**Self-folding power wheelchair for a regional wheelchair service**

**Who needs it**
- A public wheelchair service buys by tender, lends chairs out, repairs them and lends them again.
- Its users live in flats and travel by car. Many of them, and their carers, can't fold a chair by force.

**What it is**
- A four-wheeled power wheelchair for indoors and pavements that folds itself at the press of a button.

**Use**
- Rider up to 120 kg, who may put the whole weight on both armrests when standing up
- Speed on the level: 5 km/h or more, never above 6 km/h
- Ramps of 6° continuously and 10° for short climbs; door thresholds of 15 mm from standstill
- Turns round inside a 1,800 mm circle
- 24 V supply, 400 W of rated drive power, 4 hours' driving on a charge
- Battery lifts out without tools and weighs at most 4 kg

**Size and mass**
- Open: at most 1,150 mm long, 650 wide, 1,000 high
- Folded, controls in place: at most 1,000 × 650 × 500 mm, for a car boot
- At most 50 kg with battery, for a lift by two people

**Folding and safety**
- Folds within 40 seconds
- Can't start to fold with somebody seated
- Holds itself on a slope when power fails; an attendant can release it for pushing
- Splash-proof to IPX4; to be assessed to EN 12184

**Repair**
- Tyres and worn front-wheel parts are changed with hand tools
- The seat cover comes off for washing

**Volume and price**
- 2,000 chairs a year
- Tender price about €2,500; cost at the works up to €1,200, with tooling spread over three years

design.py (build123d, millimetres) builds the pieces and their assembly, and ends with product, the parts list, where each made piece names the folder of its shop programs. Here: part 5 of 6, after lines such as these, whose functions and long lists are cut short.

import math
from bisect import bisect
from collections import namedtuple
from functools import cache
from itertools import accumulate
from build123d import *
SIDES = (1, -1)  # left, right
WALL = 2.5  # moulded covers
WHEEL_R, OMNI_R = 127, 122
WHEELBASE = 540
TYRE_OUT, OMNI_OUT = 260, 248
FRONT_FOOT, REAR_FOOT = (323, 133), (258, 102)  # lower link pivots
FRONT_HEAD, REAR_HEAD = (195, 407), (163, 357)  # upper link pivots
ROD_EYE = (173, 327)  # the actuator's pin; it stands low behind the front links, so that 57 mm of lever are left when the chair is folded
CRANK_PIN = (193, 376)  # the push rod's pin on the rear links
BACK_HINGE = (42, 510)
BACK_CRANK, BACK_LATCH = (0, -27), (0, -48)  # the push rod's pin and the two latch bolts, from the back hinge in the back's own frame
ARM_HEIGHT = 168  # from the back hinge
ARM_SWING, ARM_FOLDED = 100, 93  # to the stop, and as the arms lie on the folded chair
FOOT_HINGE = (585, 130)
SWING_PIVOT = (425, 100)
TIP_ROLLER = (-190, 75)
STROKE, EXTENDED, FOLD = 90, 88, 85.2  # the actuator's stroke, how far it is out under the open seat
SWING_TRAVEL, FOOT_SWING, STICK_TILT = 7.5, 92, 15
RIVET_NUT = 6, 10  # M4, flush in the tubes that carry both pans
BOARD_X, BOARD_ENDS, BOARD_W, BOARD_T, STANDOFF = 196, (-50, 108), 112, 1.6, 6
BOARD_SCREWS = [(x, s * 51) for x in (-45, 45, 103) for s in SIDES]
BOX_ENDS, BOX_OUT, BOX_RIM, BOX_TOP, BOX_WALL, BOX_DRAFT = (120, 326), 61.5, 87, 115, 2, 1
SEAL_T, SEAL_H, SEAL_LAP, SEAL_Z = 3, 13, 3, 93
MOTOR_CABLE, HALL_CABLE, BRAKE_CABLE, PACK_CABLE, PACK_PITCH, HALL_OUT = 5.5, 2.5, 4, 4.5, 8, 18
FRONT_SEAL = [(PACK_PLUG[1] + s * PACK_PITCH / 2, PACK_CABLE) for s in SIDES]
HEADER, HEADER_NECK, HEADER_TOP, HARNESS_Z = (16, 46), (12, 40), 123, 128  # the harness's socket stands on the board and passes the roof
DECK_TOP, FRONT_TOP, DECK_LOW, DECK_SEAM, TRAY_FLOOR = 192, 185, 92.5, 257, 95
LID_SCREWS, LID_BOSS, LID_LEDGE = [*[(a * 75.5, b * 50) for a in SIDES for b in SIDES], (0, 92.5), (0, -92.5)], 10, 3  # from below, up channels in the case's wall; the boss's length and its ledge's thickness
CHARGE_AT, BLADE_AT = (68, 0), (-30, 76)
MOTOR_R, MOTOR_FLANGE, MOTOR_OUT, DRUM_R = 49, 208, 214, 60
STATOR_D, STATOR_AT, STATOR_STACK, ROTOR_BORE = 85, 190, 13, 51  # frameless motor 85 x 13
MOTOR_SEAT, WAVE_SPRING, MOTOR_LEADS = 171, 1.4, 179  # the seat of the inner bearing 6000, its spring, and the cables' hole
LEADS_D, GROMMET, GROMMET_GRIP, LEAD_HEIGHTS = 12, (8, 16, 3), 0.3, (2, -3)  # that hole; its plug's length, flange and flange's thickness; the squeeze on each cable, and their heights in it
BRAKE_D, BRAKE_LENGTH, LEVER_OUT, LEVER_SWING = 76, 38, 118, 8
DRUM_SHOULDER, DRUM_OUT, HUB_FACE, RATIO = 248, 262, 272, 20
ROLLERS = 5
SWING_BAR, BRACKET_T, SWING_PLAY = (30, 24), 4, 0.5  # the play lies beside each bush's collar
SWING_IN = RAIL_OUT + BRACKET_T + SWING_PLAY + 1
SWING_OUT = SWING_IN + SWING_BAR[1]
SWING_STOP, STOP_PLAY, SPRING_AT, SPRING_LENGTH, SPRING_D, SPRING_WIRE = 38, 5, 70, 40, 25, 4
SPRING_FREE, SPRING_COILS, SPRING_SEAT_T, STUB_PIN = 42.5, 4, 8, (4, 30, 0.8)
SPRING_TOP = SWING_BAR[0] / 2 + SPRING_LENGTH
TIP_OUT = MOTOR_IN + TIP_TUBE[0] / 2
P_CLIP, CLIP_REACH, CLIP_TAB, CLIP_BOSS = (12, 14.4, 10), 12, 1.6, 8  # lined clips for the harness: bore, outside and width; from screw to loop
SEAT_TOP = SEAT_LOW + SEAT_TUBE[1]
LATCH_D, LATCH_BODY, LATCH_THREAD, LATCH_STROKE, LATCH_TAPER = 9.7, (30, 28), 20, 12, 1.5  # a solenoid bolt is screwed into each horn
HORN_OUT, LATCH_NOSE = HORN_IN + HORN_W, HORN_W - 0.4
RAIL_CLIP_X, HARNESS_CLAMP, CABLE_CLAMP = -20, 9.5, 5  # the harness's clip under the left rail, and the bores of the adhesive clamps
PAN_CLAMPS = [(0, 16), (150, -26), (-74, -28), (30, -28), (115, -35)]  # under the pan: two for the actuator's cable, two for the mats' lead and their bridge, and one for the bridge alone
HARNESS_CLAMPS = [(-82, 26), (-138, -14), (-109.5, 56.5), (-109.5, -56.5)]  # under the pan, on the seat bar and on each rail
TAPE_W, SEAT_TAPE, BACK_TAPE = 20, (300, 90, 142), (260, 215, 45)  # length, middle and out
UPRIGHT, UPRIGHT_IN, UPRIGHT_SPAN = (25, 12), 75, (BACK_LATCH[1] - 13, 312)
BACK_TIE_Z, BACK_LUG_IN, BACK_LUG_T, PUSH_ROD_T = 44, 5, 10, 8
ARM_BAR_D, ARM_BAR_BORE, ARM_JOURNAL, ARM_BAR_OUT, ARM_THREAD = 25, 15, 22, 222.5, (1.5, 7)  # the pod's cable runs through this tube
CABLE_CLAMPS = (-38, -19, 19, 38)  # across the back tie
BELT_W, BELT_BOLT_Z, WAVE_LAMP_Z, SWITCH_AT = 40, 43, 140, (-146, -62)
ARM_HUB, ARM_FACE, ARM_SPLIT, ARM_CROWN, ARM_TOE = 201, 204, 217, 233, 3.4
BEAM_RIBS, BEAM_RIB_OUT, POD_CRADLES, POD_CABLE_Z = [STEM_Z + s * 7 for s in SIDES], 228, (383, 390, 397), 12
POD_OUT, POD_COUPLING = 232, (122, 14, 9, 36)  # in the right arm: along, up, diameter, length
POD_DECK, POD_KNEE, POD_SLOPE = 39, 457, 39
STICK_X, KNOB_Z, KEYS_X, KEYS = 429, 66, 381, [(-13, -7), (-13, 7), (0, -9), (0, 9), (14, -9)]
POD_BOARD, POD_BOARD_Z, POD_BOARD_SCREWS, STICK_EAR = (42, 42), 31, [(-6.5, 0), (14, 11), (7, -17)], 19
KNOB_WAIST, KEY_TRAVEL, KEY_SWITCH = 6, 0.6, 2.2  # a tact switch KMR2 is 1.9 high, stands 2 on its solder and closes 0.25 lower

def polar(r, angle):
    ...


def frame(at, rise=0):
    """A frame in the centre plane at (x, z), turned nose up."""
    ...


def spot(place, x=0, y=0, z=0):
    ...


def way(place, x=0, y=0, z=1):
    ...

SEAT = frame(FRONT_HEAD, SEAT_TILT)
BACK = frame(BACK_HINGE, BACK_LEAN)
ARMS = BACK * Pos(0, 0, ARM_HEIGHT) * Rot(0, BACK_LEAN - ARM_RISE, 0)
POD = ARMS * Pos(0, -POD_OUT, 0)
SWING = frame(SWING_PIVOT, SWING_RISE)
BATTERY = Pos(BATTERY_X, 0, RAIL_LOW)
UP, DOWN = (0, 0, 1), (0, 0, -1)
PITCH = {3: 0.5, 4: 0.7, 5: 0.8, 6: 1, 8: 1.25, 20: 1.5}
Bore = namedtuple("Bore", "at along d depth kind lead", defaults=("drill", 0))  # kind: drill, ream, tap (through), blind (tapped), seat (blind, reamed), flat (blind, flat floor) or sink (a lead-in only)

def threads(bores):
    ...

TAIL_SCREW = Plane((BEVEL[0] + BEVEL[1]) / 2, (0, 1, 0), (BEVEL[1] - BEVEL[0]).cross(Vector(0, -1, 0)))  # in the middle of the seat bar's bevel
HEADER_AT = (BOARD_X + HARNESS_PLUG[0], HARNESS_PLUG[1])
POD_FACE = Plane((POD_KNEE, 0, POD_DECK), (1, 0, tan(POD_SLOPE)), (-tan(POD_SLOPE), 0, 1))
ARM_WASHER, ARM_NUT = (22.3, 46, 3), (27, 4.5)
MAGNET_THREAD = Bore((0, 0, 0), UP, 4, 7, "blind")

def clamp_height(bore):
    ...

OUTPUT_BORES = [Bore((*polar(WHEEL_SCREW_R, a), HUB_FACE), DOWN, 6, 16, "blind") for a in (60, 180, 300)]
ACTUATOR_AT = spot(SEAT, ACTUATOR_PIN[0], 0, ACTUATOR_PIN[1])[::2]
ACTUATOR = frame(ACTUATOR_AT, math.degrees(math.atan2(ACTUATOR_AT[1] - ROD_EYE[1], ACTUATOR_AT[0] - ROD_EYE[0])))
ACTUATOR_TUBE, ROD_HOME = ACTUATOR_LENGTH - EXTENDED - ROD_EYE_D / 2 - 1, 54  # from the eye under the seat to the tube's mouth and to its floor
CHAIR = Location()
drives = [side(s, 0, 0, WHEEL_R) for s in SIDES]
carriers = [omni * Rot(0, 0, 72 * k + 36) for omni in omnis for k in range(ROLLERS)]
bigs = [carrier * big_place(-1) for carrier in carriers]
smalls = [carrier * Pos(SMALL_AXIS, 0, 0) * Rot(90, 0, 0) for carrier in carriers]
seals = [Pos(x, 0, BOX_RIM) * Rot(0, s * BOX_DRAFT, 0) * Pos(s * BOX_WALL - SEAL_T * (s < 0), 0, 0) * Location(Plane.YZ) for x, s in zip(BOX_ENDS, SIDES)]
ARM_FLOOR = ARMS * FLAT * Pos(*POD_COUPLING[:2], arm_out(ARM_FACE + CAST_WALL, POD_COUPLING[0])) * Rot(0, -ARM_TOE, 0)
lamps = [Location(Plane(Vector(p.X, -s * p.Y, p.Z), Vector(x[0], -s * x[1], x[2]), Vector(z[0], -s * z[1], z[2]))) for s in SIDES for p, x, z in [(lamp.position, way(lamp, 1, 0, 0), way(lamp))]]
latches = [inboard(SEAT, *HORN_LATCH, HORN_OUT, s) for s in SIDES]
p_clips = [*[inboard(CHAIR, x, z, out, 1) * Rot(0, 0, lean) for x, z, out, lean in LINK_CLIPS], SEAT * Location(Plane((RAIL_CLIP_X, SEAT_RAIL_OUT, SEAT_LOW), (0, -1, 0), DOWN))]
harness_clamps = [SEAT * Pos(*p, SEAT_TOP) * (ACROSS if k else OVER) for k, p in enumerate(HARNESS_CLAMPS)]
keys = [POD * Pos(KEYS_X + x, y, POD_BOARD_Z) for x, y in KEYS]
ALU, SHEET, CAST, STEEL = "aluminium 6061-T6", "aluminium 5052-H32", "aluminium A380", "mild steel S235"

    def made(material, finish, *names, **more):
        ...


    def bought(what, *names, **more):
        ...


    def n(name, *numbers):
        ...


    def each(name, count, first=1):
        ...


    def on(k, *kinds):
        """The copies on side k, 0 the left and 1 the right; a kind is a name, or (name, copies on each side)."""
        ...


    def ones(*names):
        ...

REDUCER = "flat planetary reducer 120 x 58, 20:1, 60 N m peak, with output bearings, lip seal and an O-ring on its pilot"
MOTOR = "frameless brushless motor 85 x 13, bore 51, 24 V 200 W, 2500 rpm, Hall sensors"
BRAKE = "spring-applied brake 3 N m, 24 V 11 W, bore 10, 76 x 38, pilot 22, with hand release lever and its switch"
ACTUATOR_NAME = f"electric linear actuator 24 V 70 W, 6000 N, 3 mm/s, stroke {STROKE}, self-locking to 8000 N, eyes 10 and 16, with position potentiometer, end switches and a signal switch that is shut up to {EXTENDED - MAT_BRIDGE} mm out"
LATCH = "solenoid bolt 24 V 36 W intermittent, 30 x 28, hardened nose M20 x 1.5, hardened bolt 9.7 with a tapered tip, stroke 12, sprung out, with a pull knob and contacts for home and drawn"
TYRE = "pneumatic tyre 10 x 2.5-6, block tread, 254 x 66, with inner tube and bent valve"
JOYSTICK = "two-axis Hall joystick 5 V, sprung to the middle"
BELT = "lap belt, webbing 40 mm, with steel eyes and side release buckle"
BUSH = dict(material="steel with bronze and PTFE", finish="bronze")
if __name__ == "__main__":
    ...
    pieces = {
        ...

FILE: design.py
        **made("silicone", "black rubber", "Key", "Key mat", "Pod gasket"), **made("silicone", "#e03a44 plastic", "Power key", folder="key"),
        **made("foam", "#e6dfc3 rubber", "Seat cushion", "Back cushion"), **made("fabric", "#a3a3a1 fabric", "Seat cover", "Seat cover base", "Back cover", "Back cover panel"),
        **made("PC-ABS V0", "black plastic", "Controller box"), **made("foam", "black rubber", "Box gasket", "Battery gasket"), **made("rubber EPDM", "black rubber", "Rear seal", "Front seal"),
        **made("FR4", "green", "Drive board", "Pod board"), **made("FR4", "white", "Lamp board"),
        **bought("TAPPING 4.2x13", "Deck screw", "Tail screw", "Sill screw", "Trim screw", "Shell screw", "Clip screw"), **bought("TAPPING 4.2x13", "Strap screw", finish="zinc steel"),
        **bought("stainless washer 4.3 x 16 x 1.2", "Strap washer", material="stainless steel 304", finish="stainless steel"),
        **bought("TAPPING 4.2x38", "Low shell screw"), **bought("TAPPING 3.5x13", "Arm screw", "Arm end screw", "Pod screw", "Lid screw"), **bought("TAPPING 3.5x25", "Stem screw"),
        **bought("TAPPING 2.9x9.5", "Socket screw", "Seam screw"), **bought("TAPPING 2.9x8", "Pod board screw", "Joystick screw"), **bought("ISO7089 M6", "Anti-tip washer"),

        **bought("TAPPING 3.5x9.5", "Box screw"), **bought("ISO7380 M3x6", "Lamp screw", "Board screw"), **bought("ISO7380 M4x8", "Rear fender screw", "Back board screw", "Magnet screw"), **bought("ISO7380 M4x12", "Pan screw", "Seat pan screw", "Switch screw"), **bought("ISO7380 M4x16", "Ring screw"), **bought("ISO7380 M4x20", "Tang screw"), **bought("ISO7380 M4x30", "Carrier screw", finish="zinc steel"),
        **bought("ISO7380 M5x10", "Belt bolt"), **bought("ISO7380 M5x12", "Front fender screw"), **bought("ISO7380 M5x25", "Fork screw"), **bought("ISO7380 M6x12", "Hub screw", "Shaft screw", "Crank screw"),
        **bought("ISO7380 M6x25", "Wheel screw", finish="blackened steel"), **bought("ISO7380 M6x40", "Roller bolt", "Rod plate screw", finish="zinc steel"),
        **bought("ISO7380 M8x45", "Horn screw", finish="blackened steel"), **bought("ISO7380 M8x45", "Bracket bolt"),
        **bought("ISO4762 M4x45", "Brake screw"), **bought("ISO4762 M5x18", "Housing screw"), **bought("ISO4762 M5x40", "Reducer screw"), **bought("ISO4762 M6x40", "Anti-tip screw", finish="blackened steel"), **bought("ISO4762 M8x16", "Back stop"),
        **bought("ISO7040 M6", "Roller nut"), **bought("ISO7040 M8", "Swing nut", "Pivot nut", "Actuator nut", "Bracket nut", "Back pivot nut", "Push rod nut"), **bought("STANDOFF M3x6", "Standoff"),
        **bought("knurled rivet nut M4 with a flush head, 6 x 10, grip to 3", "Pan nut", "Seat pan nut", material=STEEL, finish="zinc steel", threads=threads([Bore((0, 0, 0), UP, 4, RIVET_NUT[1], "tap")])),
        **bought("hardened stainless pin 8 x 76, knurled at one end", "Small pin", material="stainless steel 420", finish="stainless steel"),
        **{name: {"bought": f"flanged button screw ISO 7380-2, M{d} x {long}", "material": "alloy steel 42CrMo4", "finish": "zinc steel", "threads": [{"male": True, "d": d, "pitch": PITCH[d], "from": [0, 0, 0], "to": [0, 0, -long]}]}
           for name, d, long in (("Crank pin screw", 6, 12), ("Rod pin screw", 6, 12), ("Tail cover screw", 4, 16))},
        **bought("thin steel lock nut M22 x 1.5, 27 x 4.5, with locking patch", "Arm nut", material=STEEL, finish="zinc steel", threads=[{"male": False, "d": ARM_JOURNAL, "pitch": ARM_THREAD[0], "from": [0, 0, 0], "to": [0, 0, ARM_NUT[1]]}]),
        **bought("hardened hollow dowel 12 x 19, bore 8.4", "Horn dowel", material="bearing steel 100Cr6", finish="steel"), **bought("acetal spacer sleeve 16.2 x 20 x 13.7", "Rod pin sleeve", material="acetal (POM)", finish="black plastic"),
        **bought("FOOT 20x3", "Seat rest"), **bought("MAGNET 4x3", "Arm magnet"),
        **bought("reed switch 24 V 0.5 A in a self-adhesive flat case, normally open", "Arm switch", material="PA6", finish="black plastic", grams=3),
        **bought("self-adhesive seat switch mat 130 x 260 x 3.5, 24 V 0.1 A, which opens under 2 kPa on any of its cells", "Seat switch", material="PET", finish="black plastic", grams=60),
        **{name: {"bought": f"hook-and-loop tape {TAPE_W} x {long}, self-adhesive hook side and sew-on loop side", "material": "fabric", "finish": "black fabric", "grams": long / 40} for name, long in (("Seat tape", SEAT_TAPE[0]), ("Back tape", BACK_TAPE[0]))},
        **bought("coil zip 5 mm, 1.45 m, with one slider", "Seat zip", material="fabric", finish="#8f8f8d fabric", grams=18),
        **bought("polyurethane buffer 14 x 19.5, 90 Shore A, on a stud M8 x 8", "Spring buffer", material="rubber", finish="black rubber", grams=8, threads=[{"male": True, "d": 8, "pitch": PITCH[8], "from": [0, 0, 0], "to": [0, 0, -SPRING_SEAT_T]}]),
        **bought("heavy roll pin 4 x 30, wall 0.8", "Stub pin", material="spring steel", finish="blackened steel"), **bought("heavy roll pin 8 x 24, wall 1.5", "Rod plate pin", material="spring steel", finish="blackened steel"),
        **bought("BEARING 6000", "Motor bearing outer", "Motor bearing inner"), **bought("BEARING 6002", "Hub bearing outer", "Hub bearing inner"),
        **{name: {"bought": f"hex-drive shoulder bolt, shank 10 x {long}, thread M8, class 12.9" + ", flat head 22 x 4" * (name == "Front pivot bolt"), "material": "alloy steel 42CrMo4", "finish": "zinc steel", "threads": [{"male": True, "d": 8, "pitch": 1.25, "from": [0, 0, -long], "to": [0, 0, -long - 13]}]}
           for name, long in (("Swing bolt", 60), ("Front pivot bolt", 25), ("Rear pivot bolt", 40), ("Actuator bolt", 30), ("Back pivot bolt", 30), ("Push rod bolt", 20))},
        **bought("large washer ISO 7093 M6", "Hub washer", "Shaft washer", material=STEEL, finish="zinc steel"), **bought("hardened washer 22.3 x 46 x 3, 45 HRC", "Arm washer", material="spring steel", finish="blackened steel"),
        **bought("conical spring washer 45/22.4 x 1.75, 2300 N as fitted and drawn", "Disc spring", material="spring steel", finish="blackened steel", grams=16),
        **bought("hardened shim 22.2 x 32 x 1", "Arm shim", material="spring steel", finish="steel"), **bought("self-adhesive nylon washer 55.5 x 62 x 0.5", "Thrust washer", material="PA6", finish="black plastic"),
        **bought("crinkle washer for a bearing 6000, 40 N, drawn as the room that it takes", "Bearing spring", material="spring steel", finish="steel", grams=0.4),
        **bought("spacer sleeve 15.2 x 19 x 16", "Hub spacer", material=STEEL, finish="zinc steel"), **bought("rubber sleeve 12.3 x 20 x 21, 70 Shore A", "Friction sleeve", material="rubber EPDM", finish="black rubber"),
        **bought("spacer sleeve 28.5 x 31.8 x 16", "Hub outer spacer", material=STEEL, finish="zinc steel"), **bought("bore circlip DIN 472 32 x 1.2, groove 33.7 x 1.3", "Hub circlip", material="spring steel", finish="blackened steel"),
        **bought("flanged plain bush 8 x 10 x 10, flange 15, plastic", "Roller bush", material="acetal (POM)", finish="black plastic"), **bought("ISO7089 M8", "Roller washer"),
        **bought("spacer sleeve 6.1 x 8 x 22.6", "Roller sleeve", material=STEEL, finish="zinc steel"),
        **bought("spacer sleeve 6.4 x 10 x 25", "Anti-tip sleeve", material=STEEL, finish="zinc steel"), **bought("aluminium spacer sleeve 8.4 x 12 x 25", "Rail sleeve", material=ALU, finish="aluminium"),
        **bought("adhesive cable clamp for 3 to 5 mm", "Cable clamp", material="PA6", finish="black plastic"), **bought("adhesive cable clamp for bundles of 6 to 9.5 mm", "Harness clamp", material="PA6", finish="black plastic"),
        **bought("rubber sleeve grommet 4/7 x 12", "Pod grommet", material="rubber EPDM", finish="black rubber"), **bought("rubber-lined P-clip 12, band 10, hole 4.5", "Harness clip", material=STEEL, finish="blackened steel", grams=4),
        **bought("PTFE-lined plain bearing with collar, 12/14 x 12", "Foot bush", **BUSH), **bought("PTFE-lined plain bearing with collar, 10/12 x 12", "Pivot bush", "Swing bush", **BUSH),
        **bought("PTFE-lined plain bearing, 22/25 x 10", "Arm bush", **BUSH),
        **bought("knurled thumb screw M5 x 25 with dog point", "Thumb screw", material=STEEL, finish="blackened steel", threads=[{"male": True, "d": 5, "pitch": 0.8, "from": [0, 0, 0], "to": [0, 0, -25]}]),
        **bought("pot magnet 16 x 4.5 on an M4 bush, 12 high, 50 N", "Battery magnet", material=STEEL, finish="nickel", threads=threads([MAGNET_THREAD])), **bought("self-adhesive steel disc 20 x 2", "Strike disc", material=STEEL, finish="zinc steel"),
        **bought(TYRE, "Tyre", material="rubber NR", finish="black rubber", grams=790), **bought(TYRE, "Inner tube", material="rubber NR", finish="black rubber", grams=110),
        **bought(LATCH, "Latch coil", material=STEEL, finish="blackened steel", grams=150, threads=[{"male": True, "d": LATCH_THREAD, "pitch": PITCH[LATCH_THREAD], "from": [0, 0, 0], "to": [0, 0, LATCH_NOSE]}]),
        **bought(LATCH, "Latch bolt", material="bearing steel 100Cr6", finish="blackened steel", grams=36), **bought("hardened and ground drill bush with collar DIN 172, 10 x 15 x 12", "Latch bush", material="bearing steel 100Cr6", finish="steel"),
        **bought("polyurethane wheel 50 x 22 on a nylon hub, bore 8", "Anti-tip roller", material="PA6", finish="#d8343a plastic", grams=48),
        **bought(MOTOR, "Stator", material="copper", finish="copper", grams=335), **bought(MOTOR, "Rotor", material=STEEL, finish="nickel", grams=120),
        **bought(REDUCER, "Reducer case", material=ALU, finish="#5c5e62 paint", grams=850), **bought(REDUCER, "Reducer sun", material="steel C45", finish="steel", grams=14),
        **bought(REDUCER, "Reducer output", material="steel C45", finish="blackened steel", grams=780, threads=threads(OUTPUT_BORES)),
        **bought(BRAKE, "Brake", material=STEEL, finish="zinc steel", grams=700), **bought(BRAKE, "Brake disc", material=STEEL, finish="blackened steel", grams=53), **bought(BRAKE, "Brake lever", material=STEEL, finish="blackened steel", grams=55),
        **bought(ACTUATOR_NAME, "Actuator", material=ALU, finish="aluminium", grams=950), **bought(ACTUATOR_NAME, "Actuator rod", material="stainless steel 304", finish="chrome", grams=180),
        **bought("lithium cell pack 7S7P 18650, 25.2 V 20 Ah, in holders, with thermistor", "Cell pack", material="steel and plastic", finish="#3f7fb5 plastic", grams=2400),
        **bought("battery protection board 7S 40 A with balancing and 40 A fuse", "Pack guard", material="FR4", finish="green", grams=60),
        **bought("keyed battery blade connector 45 A, plug", "Battery plug", material="PBT-GF30 V0", finish="black plastic", grams=18),
        **bought("keyed battery blade connector 45 A, socket", "Battery socket", material="PBT-GF30 V0", finish="black plastic", grams=20),
        **bought("sealed, keyed and latching connector 2 x 12, pitch 3, 5 A: board header with flange gasket, and plug with side-entry hood", "Harness socket", "Harness plug", material="PBT-GF30 V0", finish="black plastic", grams=23),
        **{name: {"bought": f"sealed, keyed in-line connector (plug and socket) {what}, in a self-adhesive clip", "material": "PA6", "finish": "black plastic", "grams": grams}
           for name, what, grams in (("Motor coupling", "15 x 42, 3 x 25 A and 5 x 1 A", 16), ("Brake coupling", "9 x 36, 4 x 2 A", 6), ("Pod coupling", "9 x 36, 6 x 2 A", 6))},
        **bought("three-pin charging socket 5 A with flap", "Charging socket", material="PA6", finish="#ee8a2a plastic", grams=12),
        **bought("rocker switch 24 V 1 A, sprung to off, in a surface case", "Fold switch", material="PA6", finish="#c8242e plastic", grams=12),  # case and rocker as one piece
        **bought(JOYSTICK, "Joystick", material="PA6", finish="black plastic", grams=35), **bought(JOYSTICK, "Stick", material="stainless steel 304", finish="blackened steel", grams=20),
        **bought("rubber bellows boot 44 x 25, bore 7.5", "Boot", material="rubber EPDM", finish="black rubber", grams=6),
        **bought("display module 2.4 inch, 5 V, with cover glass and speaker", "Display", material="glass", finish="#121212 plastic", grams=30),
        **bought(BELT, "Lap belt", material="webbing", finish="black fabric", grams=70), **bought(BELT, "Belt buckle", material="acetal (POM)", finish="black plastic", grams=25),
    }
    HANDS = ("left", "right")
    AXLE = [0, -1, 0]  # a positive turn lifts what lies ahead of the axis

    def hinge(name, base, moves, at, axis=AXLE, **more):
        return {"name": name, "type": "hinge", "on": base, "moves": moves, "at": [at[0], 0, at[1]] if len(at) == 2 else list(at), "axis": axis, **more}

    def stop(joint, at, a, b):
        return {"joint": joint, "at": at, "between": [a, b]}

    bodies, joins, joints, couples, stops, springs, drives = {"frame": ones("Left rail")}, [], [], [], [], [], []

    def join(how, a, *others):
        joins.extend([a, b, how] for b in others)

    for k, (s, hand) in enumerate(zip(SIDES, HANDS)):
        Hand, one = hand.title(), lambda name: f"{name}-{k + 1}"
        wheel, spin, lever, swing, omni, tip, arm, latch = (f"{hand} {part}" for part in ("wheel", "rotor", "brake lever", "suspension", "omni wheel", "anti-tip roller", "arm", "latch"))
        bodies[wheel] = on(k, "Reducer output", "Rim", "Tyre", "Inner tube", "Rim ring", ("Ring screw", 5), "Wheel cap", ("Wheel screw", 3))
        bodies[spin] = on(k, "Rotor shaft", "Rotor hub", "Rotor", ("Motor bearing inner", 2), "Reducer sun", "Brake disc")
        bodies[lever] = on(k, "Brake lever", "Lever grip")
        bodies[tip], bodies[latch] = on(k, "Anti-tip roller"), on(k, "Latch bolt")
        bodies[swing] = on(k, "Swing arm", ("Swing bush", 2), "Stub axle", "Stub pin", "Front fender", ("Front fender screw", 2), ("Hub bearing inner", 2), "Hub spacer", "Hub washer", "Hub screw") + n("Spring buffer", 2 * k + 1)
        bodies[omni] = on(k, "Omni hub", ("Hub bearing outer", 2), "Hub outer spacer", "Hub circlip", "Omni cover", ("Roller washer", 2 * ROLLERS), *[(name, ROLLERS) for name in ("Roller carrier", "Carrier screw", "Tang screw", "Large pin", "Small pin")])
        bodies[arm] = ones(f"{Hand} arm beam", f"{Hand} arm cover") + on(k, "Arm bush", "Arm magnet", "Arm shim", "Thumb screw", ("Arm screw", 4), "Arm end screw")
        joints += [hinge(wheel, "frame", wheel, (0, s * TYRE_OUT, WHEEL_R), [0, 1, 0]),
                   hinge(spin, "frame", spin, (0, s * STATOR_AT, WHEEL_R), [0, 1, 0]),
                   hinge(lever, "frame", lever, (0, s * LEVER_OUT, WHEEL_R), range=[0, LEVER_SWING], holds_by=[one("Brake lever"), one("Brake")]),
                   hinge(tip, "frame", tip, (TIP_ROLLER[0], s * TIP_OUT, TIP_ROLLER[1]), [0, 1, 0]),
                   hinge(swing, "frame", swing, (SWING_PIVOT[0], s * SWING_OUT, SWING_PIVOT[1]), range=[0, SWING_TRAVEL]),
                   hinge(omni, swing, omni, (WHEELBASE, s * OMNI_OUT, OMNI_R), [0, 1, 0]),
                   hinge(arm, "back", arm, spot(ARMS, 0, s * ARM_HUB), range=[0, ARM_SWING], holds_by=[one("Disc spring"), one("Arm shim")]),
                   {"name": latch, "type": "slide", "on": "seat", "moves": latch, "at": spot(latches[k]), "axis": [0, s, 0], "range": [0, LATCH_STROKE]}]  # it bolts the open back to the horn
        for i in range(k * ROLLERS, (k + 1) * ROLLERS):
            for size, place in (("Large", bigs[i]), ("Small", smalls[i])):
                roller = f"{size.lower()} roller {i + 1}"
                bodies[roller] = n(f"{size} core", i + 1) + n(f"{size} tread", i + 1)
                joints.append(hinge(roller, omni, roller, spot(place), way(place)))
                join("overmould", *bodies[roller][::-1])
            join("press", *n("Small pin", i + 1), *n("Roller carrier", i + 1))
            bodies[f"large roller {i + 1}"] += on(i, ("Roller bush", 2))
            join("press", *n("Large core", i + 1), *on(i, ("Roller bush", 2)))
        couples.append({"follows": spin, "drive": wheel, "ratio": RATIO, "between": [one("Reducer sun"), one("Reducer output")], "unit": True})
        drives += [{"joint": wheel, "by": [one("Stator"), one("Rotor")], "rated": 14, "peak": 28, "speed": 750, "brake": True}, {"joint": latch, "by": [one("Latch coil"), one("Latch bolt")], "rated": 4, "peak": 6, "speed": 300}]
        stops += [stop(swing, at, one("Swing arm"), f"Swing bolt-{2 * k + 2}") for at in (0, SWING_TRAVEL)] + [stop(arm, at, f"{Hand} arm beam-1", one("Stop plate")) for at in (0, ARM_SWING)]
        stops += [stop(latch, at, one("Latch bolt"), one("Latch coil")) for at in (0, LATCH_STROKE)]
        springs.append({"copy": one("Spring"), "from": [swing, spot(SWING, SPRING_AT, s * (SWING_IN + SWING_OUT) / 2, SWING_BAR[0] / 2)], "to": ["frame", spot(SWING, SPRING_AT, s * (SWING_IN + SWING_OUT) / 2, SPRING_TOP)]})
        join("weld", f"{Hand} rail-1", *n("Cross tube", 1, 2), one("Motor plate"), f"Bracket leg-{2 * k + 1}")
        join("weld", one("Motor plate"), "Tail tube-1")
        join("weld", one("Spring seat"), *on(k, ("Bracket leg", 2)))
        join("weld", one("Seat rail"), "Seat bar-1", "Seat front bar-1", *on(k, ("Outrigger", 2), ("Rail sleeve", 2)))
        join("weld", "Seat front bar-1", one("Actuator lug"))
        join("weld", f"{Hand} upright-1", "Back tie-1", "Arm bar-1")
        join("press", f"{Hand} upright-1", one("Latch bush"))
        join("weld", "Arm bar-1", one("Stop plate"))
        join("crimp", f"{Hand} rail-1", *n("Pan nut", k + 1, k + 3, k + 5))
        join("crimp", one("Seat rail"), *n("Seat pan nut", k + 1, k + 3, k + 5))
        join("press", one("Motor housing"), one("Motor grommet"))
        join("glue", one("Seat rail"), f"Harness clamp-{k + 3}")
        join("glue", one("Stator"), one("Motor housing"))
        join("glue", one("Rotor"), one("Rotor hub"))
        join("glue", one("Lever grip"), one("Brake lever"))
        join("glue", one("Anti-tip pad"), one("Anti-tip arm"))
        join("glue", one("Thrust washer"), one("Stop plate"))
        join("press", one("Rotor shaft"), one("Rotor hub"), *on(k, ("Motor bearing inner", 2)))
        join("press", one("Omni hub"), *on(k, ("Hub bearing outer", 2)))
        join("snap", one("Hub circlip"), one("Omni hub"))
        join("press", one("Swing arm"), *on(k, ("Swing bush", 2), "Stub axle", "Stub pin"))  # the axle is pressed in with its cross hole in line, then pinned
        join("press", f"{Hand} front link-1", *n("Foot bush", k + 1, k + 5), one("Pivot bush"), one("Rod plate pin"))
        join("press", f"{Hand} rear link-1", *n("Foot bush", k + 3, k + 7), f"Pivot bush-{k + 3}")
        join("press", f"{Hand} horn-1", f"Pivot bush-{k + 5}")
        join("press", f"{Hand} arm beam-1", one("Arm bush"))
        join("glue", f"{Hand} arm beam-1", one("Arm magnet"))
        join("glue", one("Stop plate"), one("Arm switch"))
        join("glue", f"Outrigger-{2 * k + 2}", one("Seat rest"))
        join("glue", f"{Hand} trim-1", one("Lamp lens"), one("Lamp board"))
    join("press", "Belly pan-1", *each("Standoff", len(BOARD_SCREWS)))
    join("solder", "Drive board-1", "Harness socket-1")
    join("glue", "Belly pan-1", "Box gasket-1")
    join("glue", "Controller box-1", "Rear seal-1", "Front seal-1")
    join("glue", "Rear deck-1", *each("Motor coupling", 2), *each("Brake coupling", 2))
    join("glue", "Right arm beam-1", "Pod coupling-1")
    join("weld", "Back tie-1", "Back lug-1")
    join("glue", "Back tie-1", *each("Cable clamp", len(CABLE_CLAMPS)))
    join("glue", "Seat bar-1", "Harness clamp-2")
    join("glue", "Battery case-1", "Cell pack-1", "Battery plug-1", "Battery gasket-1", *each("Strike disc", 2))
    join("glue", "Cell pack-1", "Pack guard-1")
    join("glue", "Battery lid-1", "Charging socket-1")
    join("glue", "Back shell-1", "Wave lens-1")
    join("glue", "Seat pan-1", *each("Seat switch", 2), *each("Seat tape", 2), *each("Cable clamp", len(PAN_CLAMPS), len(CABLE_CLAMPS) + 1), "Harness clamp-1")
    join("sew", "Seat cover base-1", "Seat zip-1", *each("Seat tape", 2))
    join("sew", "Seat cover-1", "Seat zip-1")
    join("rests", "Seat cushion-1", "Seat cover base-1")  # the foam lies loose in its cover, which is unzipped for washing
    join("glue", "Back board-1", *each("Back tape", 2))
    join("sew", "Back cover panel-1", "Back cover-1", *each("Back tape", 2))
    join("glue", "Back cover-1", "Back cushion-1")
    join("glue", "Pod top-1", "Display-1", "Boot-1")
    join("press", "Pod base-1", "Pod grommet-1")
    join("glue", "Stick-1", "Knob-1")

    bodies["footplate"] = ones("Footplate")
    bodies["battery"] = ones("Battery case", "Cell pack", "Pack guard", "Battery plug", "Battery gasket", "Battery lid", "Strap", "Charging socket") + each("Lid screw", len(LID_SCREWS)) + each("Strap washer", 2) + each("Strap screw", 2) + each("Strike disc", 2)
    bodies["front links"] = ones("Left front link", "Right front link", "Rod pin") + n("Foot bush", 1, 2, 5, 6) + each("Harness clip", 3) + each("Clip screw", 3)
    bodies["front links"] += [c for name in ("Pivot bush", "Rod plate", "Rod plate pin", "Rod plate screw", "Rod pin screw", "Rod pin sleeve") for c in each(name, 2)]
    bodies["rear links"] = ones("Left rear link", "Right rear link", "Crank pin") + n("Foot bush", 3, 4, 7, 8) + each("Pivot bush", 2, 3) + each("Crank plate", 2) + each("Crank screw", 2) + each("Crank pin screw", 2)
    bodies["actuator"], bodies["actuator rod"], bodies["push rod"] = ones("Actuator"), ones("Actuator rod"), ones("Push rod")
    bodies["seat"] = (ones("Seat front bar", "Seat bar", "Seat pan", "Seat cushion", "Seat cover", "Seat cover base", "Seat zip", "Left trim", "Right trim", "Left horn", "Right horn", "Tail cover", "Tail cover screw", "Fold switch", "Switch screw", "Actuator bolt", "Actuator nut")
                      + [c for name in ("Seat switch", "Seat tape", "Seat rail", "Seat rest", "Seat bracket", "Actuator lug", "Back stop", "Front trim", "Lamp lens", "Lamp board", "Front pivot bolt", "Rear pivot bolt", "Latch coil") for c in each(name, 2)]
                      + [c for name in ("Outrigger", "Rail sleeve", "Bracket bolt", "Bracket nut", "Pivot nut", "Horn screw", "Horn dowel") for c in each(name, 4)] + each("Pivot bush", 2, 5) + each("Seat pan screw", 6) + each("Seat pan nut", 6) + each("Trim screw", 8)
                      + each("Cable clamp", len(PAN_CLAMPS), len(CABLE_CLAMPS) + 1) + each("Harness clamp", len(HARNESS_CLAMPS)) + n("Harness clip", 4) + n("Clip screw", 4))
    bodies["back"] = (ones("Left upright", "Right upright", "Back tie", "Back lug", "Arm bar", "Back board", "Back shell", "Wave lens", "Back cushion", "Back cover", "Back cover panel", "Lap belt", "Belt buckle", "Push rod bolt", "Push rod nut") + each("Cable clamp", len(CABLE_CLAMPS)) + each("Lamp board", 2, 3) + each("Back board screw", 4) + each("Shell screw", 4)
                      + [c for name in ("Back tape", "Latch bush", "Stop plate", "Arm switch", "Back pivot bolt", "Back pivot nut", "Lamp screw", "Low shell screw", "Belt bolt", "Thrust washer", "Disc spring", "Arm washer", "Arm nut") for c in each(name, 2)])
    bodies["right arm"] += (ones("Pod coupling", "Pod stem", "Pod base", "Pod top", "Pod gasket", "Pod grommet", "Key mat", "Stem screw", "Pod screw", "Pod board", "Joystick", "Boot", "Display") + each("Pod board screw", len(POD_BOARD_SCREWS)) + each("Joystick screw", 2))
    bodies["stick"] = ones("Stick", "Knob")
    ARMS_UP, UNLATCHED = {f"{hand} arm": ARM_FOLDED for hand in HANDS}, {f"{hand} latch": LATCH_STROKE for hand in HANDS}
    joints += [hinge("footplate", "frame", "footplate", FOOT_HINGE, range=[0, FOOT_SWING], holds_by=["Friction sleeve-1", "Footplate-1"]),
               hinge("front links", "frame", "front links", FRONT_FOOT),
               hinge("rear links", "frame", "rear links", REAR_FOOT),
               hinge("seat", "front links", "seat", FRONT_HEAD),
               hinge("actuator", "seat", "actuator", ACTUATOR_AT),
               {"name": "fold", "type": "slide", "on": "actuator", "moves": "actuator rod", "at": spot(ACTUATOR, -ACTUATOR_TUBE), "axis": way(ACTUATOR, 1, 0, 0), "range": [0, FOLD], "after": {**ARMS_UP, **UNLATCHED}},  # a hand raises the arms
               hinge("push rod", "rear links", "push rod", CRANK_PIN),
               hinge("back", "seat", "back", BACK_HINGE),
               {"name": "stick", "type": "ball", "on": "right arm", "moves": "stick", "at": spot(POD, STICK_X, 0, POD_DECK - WALL), "axis": way(POD), "range": [-STICK_TILT, STICK_TILT], "holds_by": ["Stick-1", "Joystick-1"]},
               {"name": "battery", "type": "slide", "on": "frame", "moves": "battery", "at": spot(BATTERY), "axis": [0, 0, 1], "range": [0, 105], "comes_out": True, "holds_by": ["Battery magnet-1", "Strike disc-1"]}]
    for name, copy, place in zip(("slower key", "faster key", "horn key", "light key", "power key"), each("Key", 4) + ones("Power key"), keys):
        bodies[name] = [copy]
        joints.append({"name": name, "type": "slide", "on": "right arm", "moves": name, "at": spot(place), "axis": way(place, z=-1), "range": [0, KEY_TRAVEL], "holds_by": [copy, "Key mat-1"]})
        stops += [stop(name, 0, copy, "Pod top-1"), stop(name, KEY_TRAVEL, copy, "Key mat-1")]
    loops = [{"between": [a, b], "at": at, "axis": AXLE} for a, b, at in (("rear links", "seat", spot(frame(REAR_HEAD))), ("actuator rod", "front links", spot(frame(ROD_EYE))), ("push rod", "back", spot(BACK, BACK_CRANK[0], 0, BACK_CRANK[1])))]
    stops += [stop("footplate", 0, "Footplate-1", "Cross tube-2"), stop("footplate", FOOT_SWING, "Footplate-1", "Front deck-1"), stop("fold", FOLD, "Seat rest-1", "Rear deck-1")]
    bends = [["Boot-1", "Stick-1"], *[on(k, ("Spring buffer", 2)) for k in range(2)], ["Seat cover-1", "Lap belt-1"], ["Seat cover-1", "Back shell-1"]]  # the folded back presses the cloth into its foam
    drives.append({"joint": "fold", "by": ["Actuator-1", "Actuator rod-1"], "rated": 6000, "peak": 7200, "speed": 3, "brake": True})  # no brake, but a screw that locks itself

    # ------------------------------------------------------------ order of assembly

    def put(*copies, at=UP, far=40):
        """One step; at is the way from which the copies come."""
        return {"put": [c for item in copies for c in ([item] if isinstance(item, str) else item)], "from": list(at), "travel": far}

    def group(name, *steps):
        return {"group": name, "steps": list(steps)}

    def start(copy):
        return {"put": [copy]}

    def led(copy, *path):
        return {"put": [copy] if isinstance(copy, str) else copy, "path": [list(move) for move in path]}

    AHEAD, ASTERN, LEFT, RIGHT = (1, 0, 0), (-1, 0, 0), (0, 1, 0), (0, -1, 0)
    neg = lambda v: [-c for c in v]
    order = [start("Left rail-1"), put(n("Cross tube", 1, 2), at=RIGHT), put("Right rail-1", at=RIGHT), put("Motor plate-1", at=LEFT), put("Motor plate-2", at=RIGHT), put("Tail tube-1", at=DOWN),
             *[step for k, s in enumerate(SIDES) for step in (put(f"Bracket leg-{2 * k + 1}", at=(0, s, 0)), put(f"Spring seat-{k + 1}", at=way(SWING)), put(f"Bracket leg-{2 * k + 2}", at=(0, s, 0)))],
             put(each("Pan nut", 6), at=DOWN, far=15)]  # each frame is welded and coated before anything is fitted to it
    links = {}
    for k, (s, hand) in enumerate(zip(SIDES, HANDS)):
        Hand, one, out, inward = hand.title(), lambda name: f"{name}-{k + 1}", (0, s, 0), (0, -s, 0)
        order += [group(f"{hand} rotor", start(one("Rotor shaft")), put(one("Rotor hub"), at=out, far=60), put(one("Rotor"), at=out, far=60),
                        *[put(n("Motor bearing inner", 2 * k + i), n("Motor bearing outer", 2 * k + i), at=end, far=45) for i, end in ((1, inward), (2, out))]),
                  group(f"{hand} drive", start(one("Motor housing")), put(one("Motor grommet"), at=AHEAD, far=15), put(one("Stator"), at=out), put(one("Bearing spring"), at=out, far=50), put(f"@{hand} rotor", at=out, far=90), put(on(k, "Reducer case", "Reducer sun", "Reducer output"), at=out),
                        put(on(k, ("Reducer screw", 6)), at=out, far=60), put(one("Rear fender"), at=inward, far=140), put(on(k, ("Rear fender screw", 4)), at=inward, far=20)),
                  put(f"@{hand} drive", at=out, far=60), put(on(k, ("Housing screw", 4)), at=inward, far=30),
                  put(on(k, "Brake", "Brake disc", "Brake lever"), at=inward), put(on(k, ("Brake screw", 3)), at=inward, far=55), put(one("Lever grip"), at=ASTERN),
                  group(f"{hand} roller", start(one("Anti-tip roller")), put(one("Roller sleeve"), at=out)),
                  group(f"{hand} anti-tip", start(one("Anti-tip fork")), put(f"@{hand} roller", at=ASTERN, far=50), put(one("Roller bolt"), at=out, far=50), put(one("Roller nut"), at=inward, far=15),
                        put(one("Anti-tip arm"), at=AHEAD), put(one("Fork screw"), at=out), put(on(k, ("Anti-tip sleeve", 2)), at=AHEAD, far=45), put(one("Anti-tip pad"), far=20)),
                  put(f"@{hand} anti-tip", at=DOWN), put(on(k, ("Anti-tip washer", 2)), at=out, far=10), put(on(k, ("Anti-tip screw", 2)), at=out, far=50),
                  put(f"Spring buffer-{2 * k + 2}", at=neg(way(SWING)), far=30), put(one("Spring"), at=neg(way(SWING)), far=90),
                  group(f"{hand} swing arm", start(one("Swing arm")), put(f"Swing bush-{2 * k + 1}", at=inward), put(f"Swing bush-{2 * k + 2}", at=out), put(one("Stub axle"), at=out), put(one("Stub pin"), f"Spring buffer-{2 * k + 1}", at=way(SWING), far=35)),
                  put(f"@{hand} swing arm", at=neg(way(SWING)), far=60), put(on(k, ("Swing bolt", 2)), at=out, far=80), put(on(k, ("Swing nut", 2)), at=inward, far=20)]
        links["front", k] = group(f"{hand} front link", start(f"{Hand} front link-1"), put(one("Foot bush"), at=out, far=20), put(one("Pivot bush"), f"Foot bush-{k + 5}", one("Rod plate pin"), at=inward, far=25),
                                  *[put(each("Harness clip", 3), at=inward), put(each("Clip screw", 3), at=inward)] * (s > 0), put(one("Rod plate"), at=inward, far=20), put(one("Rod plate screw"), at=out, far=50))
        links["rear", k] = group(f"{hand} rear link", start(f"{Hand} rear link-1"), put(f"Foot bush-{k + 3}", f"Pivot bush-{k + 3}", at=out, far=20), put(one("Crank plate"), f"Foot bush-{k + 7}", at=inward, far=20), put(one("Crank screw"), at=inward, far=20))

    order += [group("rear links", links["rear", 0], start("@left rear link"), put("Crank pin-1", at=RIGHT), put("Crank pin screw-1", at=LEFT), put("Push rod-1", at=RIGHT, far=60),
                    links["rear", 1], put("@right rear link", at=RIGHT), put("Crank pin screw-2", at=RIGHT)),
              put("@rear links", far=90),
              group("front links", links["front", 0], start("@left front link"), put("Rod pin-1", at=RIGHT), put("Rod pin screw-1", at=LEFT), put("Rod pin sleeve-1", at=RIGHT, far=70), put("Actuator-1", "Actuator rod-1", at=RIGHT, far=80), put("Rod pin sleeve-2", at=RIGHT),
                    links["front", 1], put("@right front link", at=RIGHT), put("Rod pin screw-2", at=RIGHT)),
              put("@front links", at=AHEAD, far=90),
              put(each("Cross shaft", 2), at=RIGHT, far=330), *[put(n(name, k + 1, k + 3), at=(0, s, 0), far=20) for k, s in enumerate(SIDES) for name in ("Shaft washer", "Shaft screw")],
              *[step for k, s in enumerate(SIDES) for step in (led(f"{HANDS[k].title()} sill-1", (0, s * 10, 0), (0, 0, 80)), put(on(k, ("Sill screw", 2)), at=(0, -s, 0), far=45))],
              led("Rear deck-1", (0, 0, 95), (-330, 0, 0)), led("Front deck-1", (0, 0, 95), (120, 0, 0)), put(each("Deck screw", 8), at=DOWN, far=80), put(each("Tail screw", 2), at=DOWN, far=45),
              put(each("Seam screw", 2), at=LEFT, far=20), put(each("Seam screw", 2, 3), at=RIGHT, far=20),
              put("Footplate-1", at=AHEAD, far=90), put(each("Friction sleeve", 2), at=DOWN, far=60), put("Cross shaft-3", at=RIGHT, far=330),
              *[put(n(name, k + 5), at=(0, s, 0), far=20) for k, s in enumerate(SIDES) for name in ("Shaft washer", "Shaft screw")],
              group("controller box", start("Controller box-1"), put("Rear seal-1", at=(1, 0, -2), far=25), put("Front seal-1", at=(-1, 0, -2), far=25)),
              group("belly pan", start("Belly pan-1"), put(each("Standoff", 6), at=DOWN, far=15), put("Box gasket-1"), put("Drive board-1"), put("Harness socket-1"), put(each("Board screw", 6)), put("@controller box"), put(each("Box screw", 6), at=DOWN),
                    put("Harness plug-1"), put("Battery socket-1", each("Battery magnet", 2)), put(each("Socket screw", 2), each("Magnet screw", 2), at=DOWN)),
              put("@belly pan", at=DOWN, far=70), put(each("Pan screw", 6), each("Motor coupling", 2), each("Brake coupling", 2), at=DOWN)]
    seat_up, back_up, back_front, pod_up = way(SEAT), way(BACK), way(BACK, 1, 0, 0), way(POD)
    seat_steps = [start("Seat bar-1"), put(each("Seat rail", 2), at=way(SEAT, 1, 0, 0)), put("Seat front bar-1", at=seat_up), put(each("Outrigger", 4), at=seat_up), put(each("Actuator lug", 2), at=neg(seat_up)),
                  put(each("Rail sleeve", 2), at=LEFT), put(each("Rail sleeve", 2, 3), at=RIGHT), put(each("Seat pan nut", 6), at=seat_up, far=15), put(each("Seat rest", 2), at=neg(seat_up), far=15),
                  put("Harness clip-4", at=neg(seat_up)), put("Clip screw-4", at=neg(seat_up)), put(each("Harness clamp", 3, 2), at=seat_up)]
    back_steps = [start("Back tie-1"), put("Back lug-1", at=neg(back_up)), put("Left upright-1", at=LEFT), put("Right upright-1", at=RIGHT), put("Arm bar-1", at=RIGHT, far=330), put("Stop plate-1", at=LEFT), put("Stop plate-2", at=RIGHT), put(each("Arm switch", 2), at=neg(back_front)),
                  put("Latch bush-1", at=LEFT, far=20), put("Latch bush-2", at=RIGHT, far=20), put(each("Lamp board", 2, 3), each("Cable clamp", len(CABLE_CLAMPS)), at=neg(back_front)), put(each("Lamp screw", 2), at=neg(back_front)), put("Back board-1", at=back_front), put(each("Back board screw", 4), at=back_front)]
    for k, s in enumerate(SIDES):
        one, out, inward = lambda name: f"{name}-{k + 1}", (0, s, 0), (0, -s, 0)
        seat_steps += [put(one("Seat bracket"), at=out), put(on(k, ("Bracket bolt", 2)), at=out, far=55), put(on(k, ("Bracket nut", 2)), at=inward, far=20),
                       put(on(k, ("Horn dowel", 2)), at=out, far=20), put(f"{HANDS[k].title()} horn-1", at=out), put(on(k, ("Horn screw", 2)), at=out, far=55), put(f"Pivot bush-{k + 5}", one("Back stop"), at=inward, far=25)]
    order += [group("seat frame", *seat_steps, put("Fold switch-1", at=seat_up), put("Switch screw-1", at=seat_up)), led("@seat frame", (-10, 0, 14), (-40, 0, 28), (-60, 0, 60)), put("Actuator bolt-1", at=LEFT, far=50), put("Actuator nut-1", at=RIGHT, far=20),
              group("back frame", *back_steps), put("@back frame", at=back_up, far=70),
              put("Push rod bolt-1", at=RIGHT, far=40), led("Push rod nut-1", (0, 15, 0), (-90, 0, -20))]
    for k, s in enumerate(SIDES):
        one, out, inward = lambda name: f"{name}-{k + 1}", (0, s, 0), (0, -s, 0)
        order += [put(one("Front pivot bolt"), one("Rear pivot bolt"), one("Back pivot bolt"), at=out, far=60), put(one("Back pivot nut"), at=inward, far=16), put(on(k, "Latch coil", "Latch bolt"), at=out),
                  led(one("Pivot nut"), (0, -s * 16, 0), (-120, 0, -20)), led(f"Pivot nut-{k + 3}", (0, -s * 16, 0), (90, 0, -10))]
    order += [put("Tail cover-1", at=way(SEAT, -1, 0, -0.6), far=80), put("Tail cover screw-1", at=way(SEAT * Location(TAIL_SCREW)), far=30),
              group("seat pan", start("Seat pan-1"), put(each("Cable clamp", len(PAN_CLAMPS), len(CABLE_CLAMPS) + 1), "Harness clamp-1", at=neg(seat_up), far=20)),
              put("@seat pan", at=way(SEAT, 1, 0, 1)), put(each("Seat pan screw", 6), each("Seat switch", 2), at=seat_up)]
    for k, (s, hand) in enumerate(zip(SIDES, HANDS)):
        normal = way(lamps[k])
        order += [group(f"{hand} trim", start(f"{hand.title()} trim-1"), put(f"Lamp lens-{k + 1}", at=normal, far=15), put(f"Lamp board-{k + 1}", at=neg(normal), far=30)), put(f"@{hand} trim", at=(0, s, 0), far=60)]
    order += [put(each("Front trim", 2), at=way(SEAT, 1, 0, 0)), put(each("Trim screw", 8), at=seat_up),
              group("back shell", start("Back shell-1"), put("Wave lens-1", at=back_front, far=100)), put("@back shell", at=neg(back_front), far=90), put(each("Shell screw", 4), at=back_front),
              put("Lap belt-1", "Belt buckle-1", at=back_front), put(each("Low shell screw", 2), each("Belt bolt", 2), at=back_front, far=50),
              group("back pad", start("Back cover panel-1"), put(each("Back tape", 2), at=neg(back_front), far=10), put("Back cushion-1", at=back_front), put("Back cover-1", at=back_front)), put("@back pad", at=back_front),
              group("seat pad", start("Seat cover base-1"), put(each("Seat tape", 2), at=neg(seat_up), far=10), put("Seat cushion-1", at=seat_up), put("Seat cover-1", at=seat_up, far=80), put("Seat zip-1", at=seat_up, far=80)),
              put("@seat pad", at=way(SEAT, 1, 0, 3), far=60),
              group("pod", start("Pod top-1"), put(each("Key", 4), "Power key-1", at=neg(pod_up), far=30), put("Key mat-1", at=neg(pod_up), far=30), put("Pod board-1", at=neg(pod_up), far=30), put(each("Pod board screw", len(POD_BOARD_SCREWS)), at=neg(pod_up)),
                    put("Joystick-1", "Stick-1", at=neg(pod_up), far=70), put(each("Joystick screw", 2), at=neg(pod_up)), put("Boot-1", at=pod_up, far=50), put("Knob-1", at=pod_up, far=20), put("Display-1", at=way(POD * Location(POD_FACE)), far=10),
                    group("pod base", start("Pod base-1"), put("Pod grommet-1", at=way(POD, -1, 0, 0), far=20), put("Pod gasket-1", at=pod_up, far=20)), put("@pod base", at=neg(pod_up), far=70), put("Pod stem-1", at=way(POD, -1, 0, 0), far=80), put("Stem screw-1", "Pod screw-1", at=neg(pod_up), far=50))]
    for k, (s, hand) in enumerate(zip(SIDES, HANDS)):
        Hand, one, out, inward = hand.title(), lambda name: f"{name}-{k + 1}", (0, s, 0), (0, -s, 0)
        rollers = range(k * ROLLERS + 1, (k + 1) * ROLLERS + 1)
        order += [group(f"{hand} arm beam", start(f"{Hand} arm beam-1"), put(one("Arm bush"), at=inward, far=25), put(one("Arm magnet"), at=out, far=30)),
                  put(one("Thrust washer"), at=out), put(f"@{hand} arm beam", at=out), put(one("Arm shim"), at=out), put(one("Disc spring"), at=out), put(one("Arm washer"), at=out), put(one("Arm nut"), at=out), *[put("@pod", at=out), put("Pod coupling-1", at=out)] * k, put(one("Thumb screw"), at=neg(pod_up)),
                  put(f"{Hand} arm cover-1", at=out), led(on(k, ("Arm screw", 4)), (0, -s * 45, 0), (60, 0, 260)), put(one("Arm end screw"), at=out),
                  put(one("Front fender"), at=out, far=90), put(on(k, ("Front fender screw", 2)), at=out)]
        bearings = [put(n("Hub bearing inner", 2 * k + i), n("Hub bearing outer", 2 * k + i), at=out, far=45) for i in (1, 2)]
        wheel_steps = [start(one("Omni hub")), bearings[0], put(one("Hub spacer"), one("Hub outer spacer"), at=out), bearings[1], put(one("Hub circlip"), at=out, far=15)]
        for i in rollers:  # the wheel lies face up in a nest; each carrier comes down on the pins of two large rollers and is screwed fast before the next one comes
            for j in (j for j in rollers if j == i + 1 or j == i == rollers[0]):  # a tread is moulded on its core, not slid on
                axis = way(bigs[j - 1])
                ends = [put(f"{name}-{2 * j - e}", at=toward, far=45) for name in ("Roller bush", "Roller washer") for e, toward in ((1, axis), (0, neg(axis)))]
                wheel_steps += [group(f"large roller {j}", start(f"Large core-{j}"), put(f"Large tread-{j}", at=axis, far=70), *ends[:2], put(f"Large pin-{j}", at=axis, far=65), *ends[2:]), put(f"@large roller {j}", at=way(bigs[j - 1], 1, 0, 0))]
            radial = way(carriers[i - 1], 1, 0, 0)
            wheel_steps += [group(f"small roller {i}", start(f"Small core-{i}"), put(f"Small tread-{i}", at=way(smalls[i - 1]), far=70)),
                            group(f"carrier {i}", start(f"Roller carrier-{i}"), put(f"@small roller {i}", at=radial), put(f"Small pin-{i}", at=way(smalls[i - 1]), far=85)), put(f"@carrier {i}", at=radial, far=70), put(f"Tang screw-{i}", at=out, far=30)]
        order += [group(f"{hand} omni wheel", *wheel_steps), put(f"@{hand} omni wheel", at=out, far=70), put(one("Hub washer"), at=out), put(one("Hub screw"), at=out), put(one("Omni cover"), at=out), put(on(k, ("Carrier screw", ROLLERS)), at=out),
                  group(f"{hand} wheel", start(one("Rim")), put(on(k, "Tyre", "Inner tube"), at=inward, far=70), put(one("Rim ring"), at=inward), put(on(k, ("Ring screw", 5)), at=inward)),
                  put(f"@{hand} wheel", at=out, far=70), put(one("Wheel cap"), at=out), put(on(k, ("Wheel screw", 3)), at=out)]
    order += [group("battery lid", start("Battery lid-1"), put("Charging socket-1"), put("Strap-1"), put(each("Strap washer", 2)), put(each("Strap screw", 2))),
              group("battery", start("Battery case-1"), put("Battery plug-1", "Cell pack-1", far=100), put("Pack guard-1"), put("Battery gasket-1"), put("@battery lid"),
                    put(each("Lid screw", len(LID_SCREWS)), at=DOWN, far=110), put(each("Strike disc", 2), at=DOWN)), put("@battery", far=110)]

    # ------------------------------------------------------------ electrics
    # Supply: 7S7P lithium pack, 25.2 V (21 to 29.4), 20 Ah, through its protection board and 40 A fuse and the blade connector to the drive board's battery plug (2 x 4 mm2).
    # The charging socket in the lid feeds the protection board, which shuts its output while a charger is plugged in.
    # Rails on the drive board: 24 V, 40 A behind the main relay, for all bridges; 24 V behind a 2 A fuse for the brakes; 24 V behind the interlock, through a 5 A fuse to the fold bridge and a 4 A fuse to the latches;
    # from the battery through a 2 A fuse: 12 V, 0.4 A for relay, gate drivers and lamps; 5 V, 0.5 A for Hall sensors and pod; 3.3 V for the controller.
    # Red key: it starts the 5 V of a chair that is off. The pod then drives the line RUN high, which gives 12 V. Pressed again, the key pulls RUN low, as does a broken wire:
    # the relay opens, all drives are dead and the brakes close; then the controller switches the 5 V off.
    # Left and right motor: a three-phase bridge each, 10 A rated and 20 A peak; a cable 3 x 1.5 mm2, and a second one for the five Hall wires, with one coupling for both.
    # Each Hall and lever line has a clamp, a pull-up and a filter; the pod's serial pair has a clamp and a series resistor at both ends.
    # Left and right brake: a low-side switch each, 24 V 0.5 A; the same cable carries the switch of the release lever, which blocks the drives.
    # Fold actuator: a full bridge, 24 V, limited to 3.6 A; its potentiometer is an input. The two latch coils on the horns, 1.5 A each to draw and a quarter of that to hold, have a low-side switch of their own.
    # Interlock: actuator and latches are fed only through a loop of both seat mats and both arm switches, so only with the seat empty and the arms up. The controller reads the loop as a second channel.
    # The folded back presses on the mats, so the actuator's signal switch bridges them over the end of the stroke: its two-core lead ends on the mats' terminals at the fold switch. The arm switches stay in the loop.
    # The fold switch by the right horn is an input; the fold runs only while it is held. The actuator starts when both bolts report drawn, and on opening creeps on until both report home.
    # The wheels don't drive unless both bolts are home.
    # Pod: 5 V, a serial pair, RUN and the red key's line, through the arm bar to a coupling in the arm. The joystick and the display plug into the pod board.
    # Lamps: four boards in a chain, 12 V, 40 mA each, on one low-side switch.
    # Five cables leave the harness plug as one bundle, clipped to the left front link and the seat frame, with a bow at each pivot.
    # The small sealed plugs at actuator, latches, switches and lamps are left out

    def cable(d, *runs):
        """A run is a body, its frame and points. The cable passes a point in the direction given with it, or else halfway between those of its two chords."""
        points = [(body, Vector(spot(place, *p[:3])), p[3:] and Vector(way(place, *p[3]))) for body, place, *run in runs for p in run]
        chords = [Vector(), *[(b[1] - a[1]).normalized() for a, b in zip(points, points[1:])], Vector()]
        ways = [(given if isinstance(given, Vector) else before + after).normalized() for (_, _, given), before, after in zip(points, chords, chords[1:])]
        return {"d": d, "finish": "black rubber", "through": [[body, [round(v, 2) for v in p], [round(v, 3) for v in w]] for (body, p, _), w in zip(points, ways)]}

    def bundled(lane, body, place, at, along, r=3.4):
        """One of the five cables that lie round the harness's middle, where this passes that point."""
        ahead = Vector(way(place, *along)).normalized()
        left = (Vector(LEFT) - ahead * ahead.Y).normalized()
        u, v = polar(r, 9 + 72 * lane)
        return body, CHAIR, (*(Vector(spot(place, *at)) + left * u + ahead.cross(left) * v), tuple(ahead))

    def up_the_link(lane):
        """The harness leaves its plug in a bow over the lower pivot, is clipped to the left front link, passes the upper pivot's axis and is clipped to the seat rail."""
        loop, (u, v) = (CLIP_REACH, 0, P_CLIP[1] / 2 + 0.1), polar(3.4, 9 + 72 * lane)
        return [("frame", CHAIR, (HEADER_AT[0] - v, HEADER_AT[1] + HEADER[1] / 2, HARNESS_Z - u, LEFT)), bundled(lane, "frame", CHAIR, (285, 70.5, 132), (-0.15, 1, 0.6)),
                *[bundled(lane, "front links", clip, loop, LEFT) for clip in p_clips[:3]], bundled(lane, "front links", CHAIR, (228, 33, 352), (-1, 0, 4)),
                bundled(lane, "front links", CHAIR, (216, 35, 383), (-1, 0.1, 1.6)), bundled(lane, "seat", p_clips[3], loop, LEFT)]

    def under_the_pan(lane):
        return [*up_the_link(lane), bundled(lane, "seat", SEAT, (-50, 27, 23), (-1, -0.3, 0.9)), bundled(lane, "seat", harness_clamps[0], (0, 0, clamp_height(HARNESS_CLAMP)), ASTERN, 2.7)]

    def clamp(k):
        return -UPRIGHT[0] / 2 - clamp_height(CABLE_CLAMP), CABLE_CLAMPS[k], BACK_TIE_Z, UP

    def pan_clamp(k, dy=0):
        return PAN_CLAMPS[k][0], PAN_CLAMPS[k][1] + dy, SEAT_TOP - clamp_height(CABLE_CLAMP), AHEAD

    def on_top(k, dx, dz, s):
        """A cable's place in a clamp on the seat frame; it runs toward side s."""
        return HARNESS_CLAMPS[k][0] + dx, HARNESS_CLAMPS[k][1], SEAT_TOP + clamp_height(HARNESS_CLAMP) + dz, (0, s, 0)

    def in_seal(end, y):
        return *spot(seals[end], y, SEAL_Z - BOX_RIM, SEAL_T / 2), AHEAD

    in_grommet = lambda k: [(x, MOTOR_LEADS, WHEEL_R + LEAD_HEIGHTS[k], AHEAD) for x in (38, MOTOR_R + GROMMET[2])]
    coupling_z = lambda d: TRAY_FLOOR - WALL - 1.5 - d / 2
    pod_ends = [spot(ARMS.inverse() * ARM_FLOOR, s * (POD_COUPLING[3] / 2), 0, POD_COUPLING[2] / 2 + 1.5) for s in (-1, 1)]
    cables = [cable(PACK_CABLE, ("frame", CHAIR, (BOARD_X + BOARD_ENDS[1], y, 94.5), in_seal(1, y), (344, y + 1, 89), (362 - k * 6, 4 + k * 4, 88.5), (360 - k * 7, 50 + k * 2, 89), (373 - k * 5, 66 + k * 5, 90), (395, BLADE_AT[1] - 3.5 + k * 7, 91)))
              for k, (y, _) in enumerate(FRONT_SEAL[::-1])]
    cables += [cable(4, *under_the_pan(1), ("seat", SEAT, (-103, 24, 45), (-118, 26, 62), (-131, 31.5, 88)),
                     ("back", BACK, (-7, 29, 2), (-16, 21, 24), clamp(2), (-21, 20, 78), (-20, 23, 120), (-21, 16, 150), (-20, -4, 166), (-11, -18, 169), (2, -34, 168), (5, -68, ARM_HEIGHT), (2, -150, ARM_HEIGHT)),
                     ("right arm", ARMS, (-3, -189, -1), (-4, -212, -3), (-1, -222, 0), (8, -228.5, 6), (30, -226, 13), (70, -220, 14), pod_ends[0])),
               cable(4, ("right arm", ARMS, pod_ends[1], (160, -224, 14), (210, -229, 13), *[(x, -POD_OUT, POD_CABLE_Z) for x in (270, 300, 345, 356, 368)], (380, -POD_OUT, 18), (388, -POD_OUT, 28))),
               cable(3, *under_the_pan(2), ("seat", SEAT, (-103, 18, 46), (-117, 14, 55), (-132, 5, 57), on_top(1, -1.8, 0, -1), (-140, -35, 60), (-140, SWITCH_AT[1] + 8, 62))),
               cable(3, *under_the_pan(4), ("seat", SEAT, (-99, 30, 46.5), (-108, 41, 54), on_top(2, 1.8, -1.8, 1), (-107, 110, 57), (-106, 150, 62), (-99, 173, 70))),
               cable(4.5, *up_the_link(3), ("seat", SEAT, (-41, 36, 24), (-41, 21, 38), (-23, 16, 45), pan_clamp(0), (75, -4, 45), pan_clamp(1), (178, -28, 43)), ("actuator", ACTUATOR, (-36, -30, 20.5))),
               cable(3.5, *under_the_pan(0), ("seat", SEAT, (-100, 30, 43), (-110, 40, 52), on_top(2, -1.8, -1.8, 1), (-108.5, 98, 58), (-111, 114, 59.5), (-120, 126, 62.5))),
               cable(3, ("seat", SEAT, (-118, 128, 66), (-110, 115, 64), (-108.5, 98, 62), on_top(2, -1.8, 1.8, -1), (-116, 37, 59), (-131, 16, 60), on_top(1, 1.8, 0, -1), (-127, -33, 58), (-115, -42, 57),
                         on_top(3, -1.8, -1, -1), (-108.5, -98, 58), (-111, -114, 59.5), (-120, -126, 62.5))),
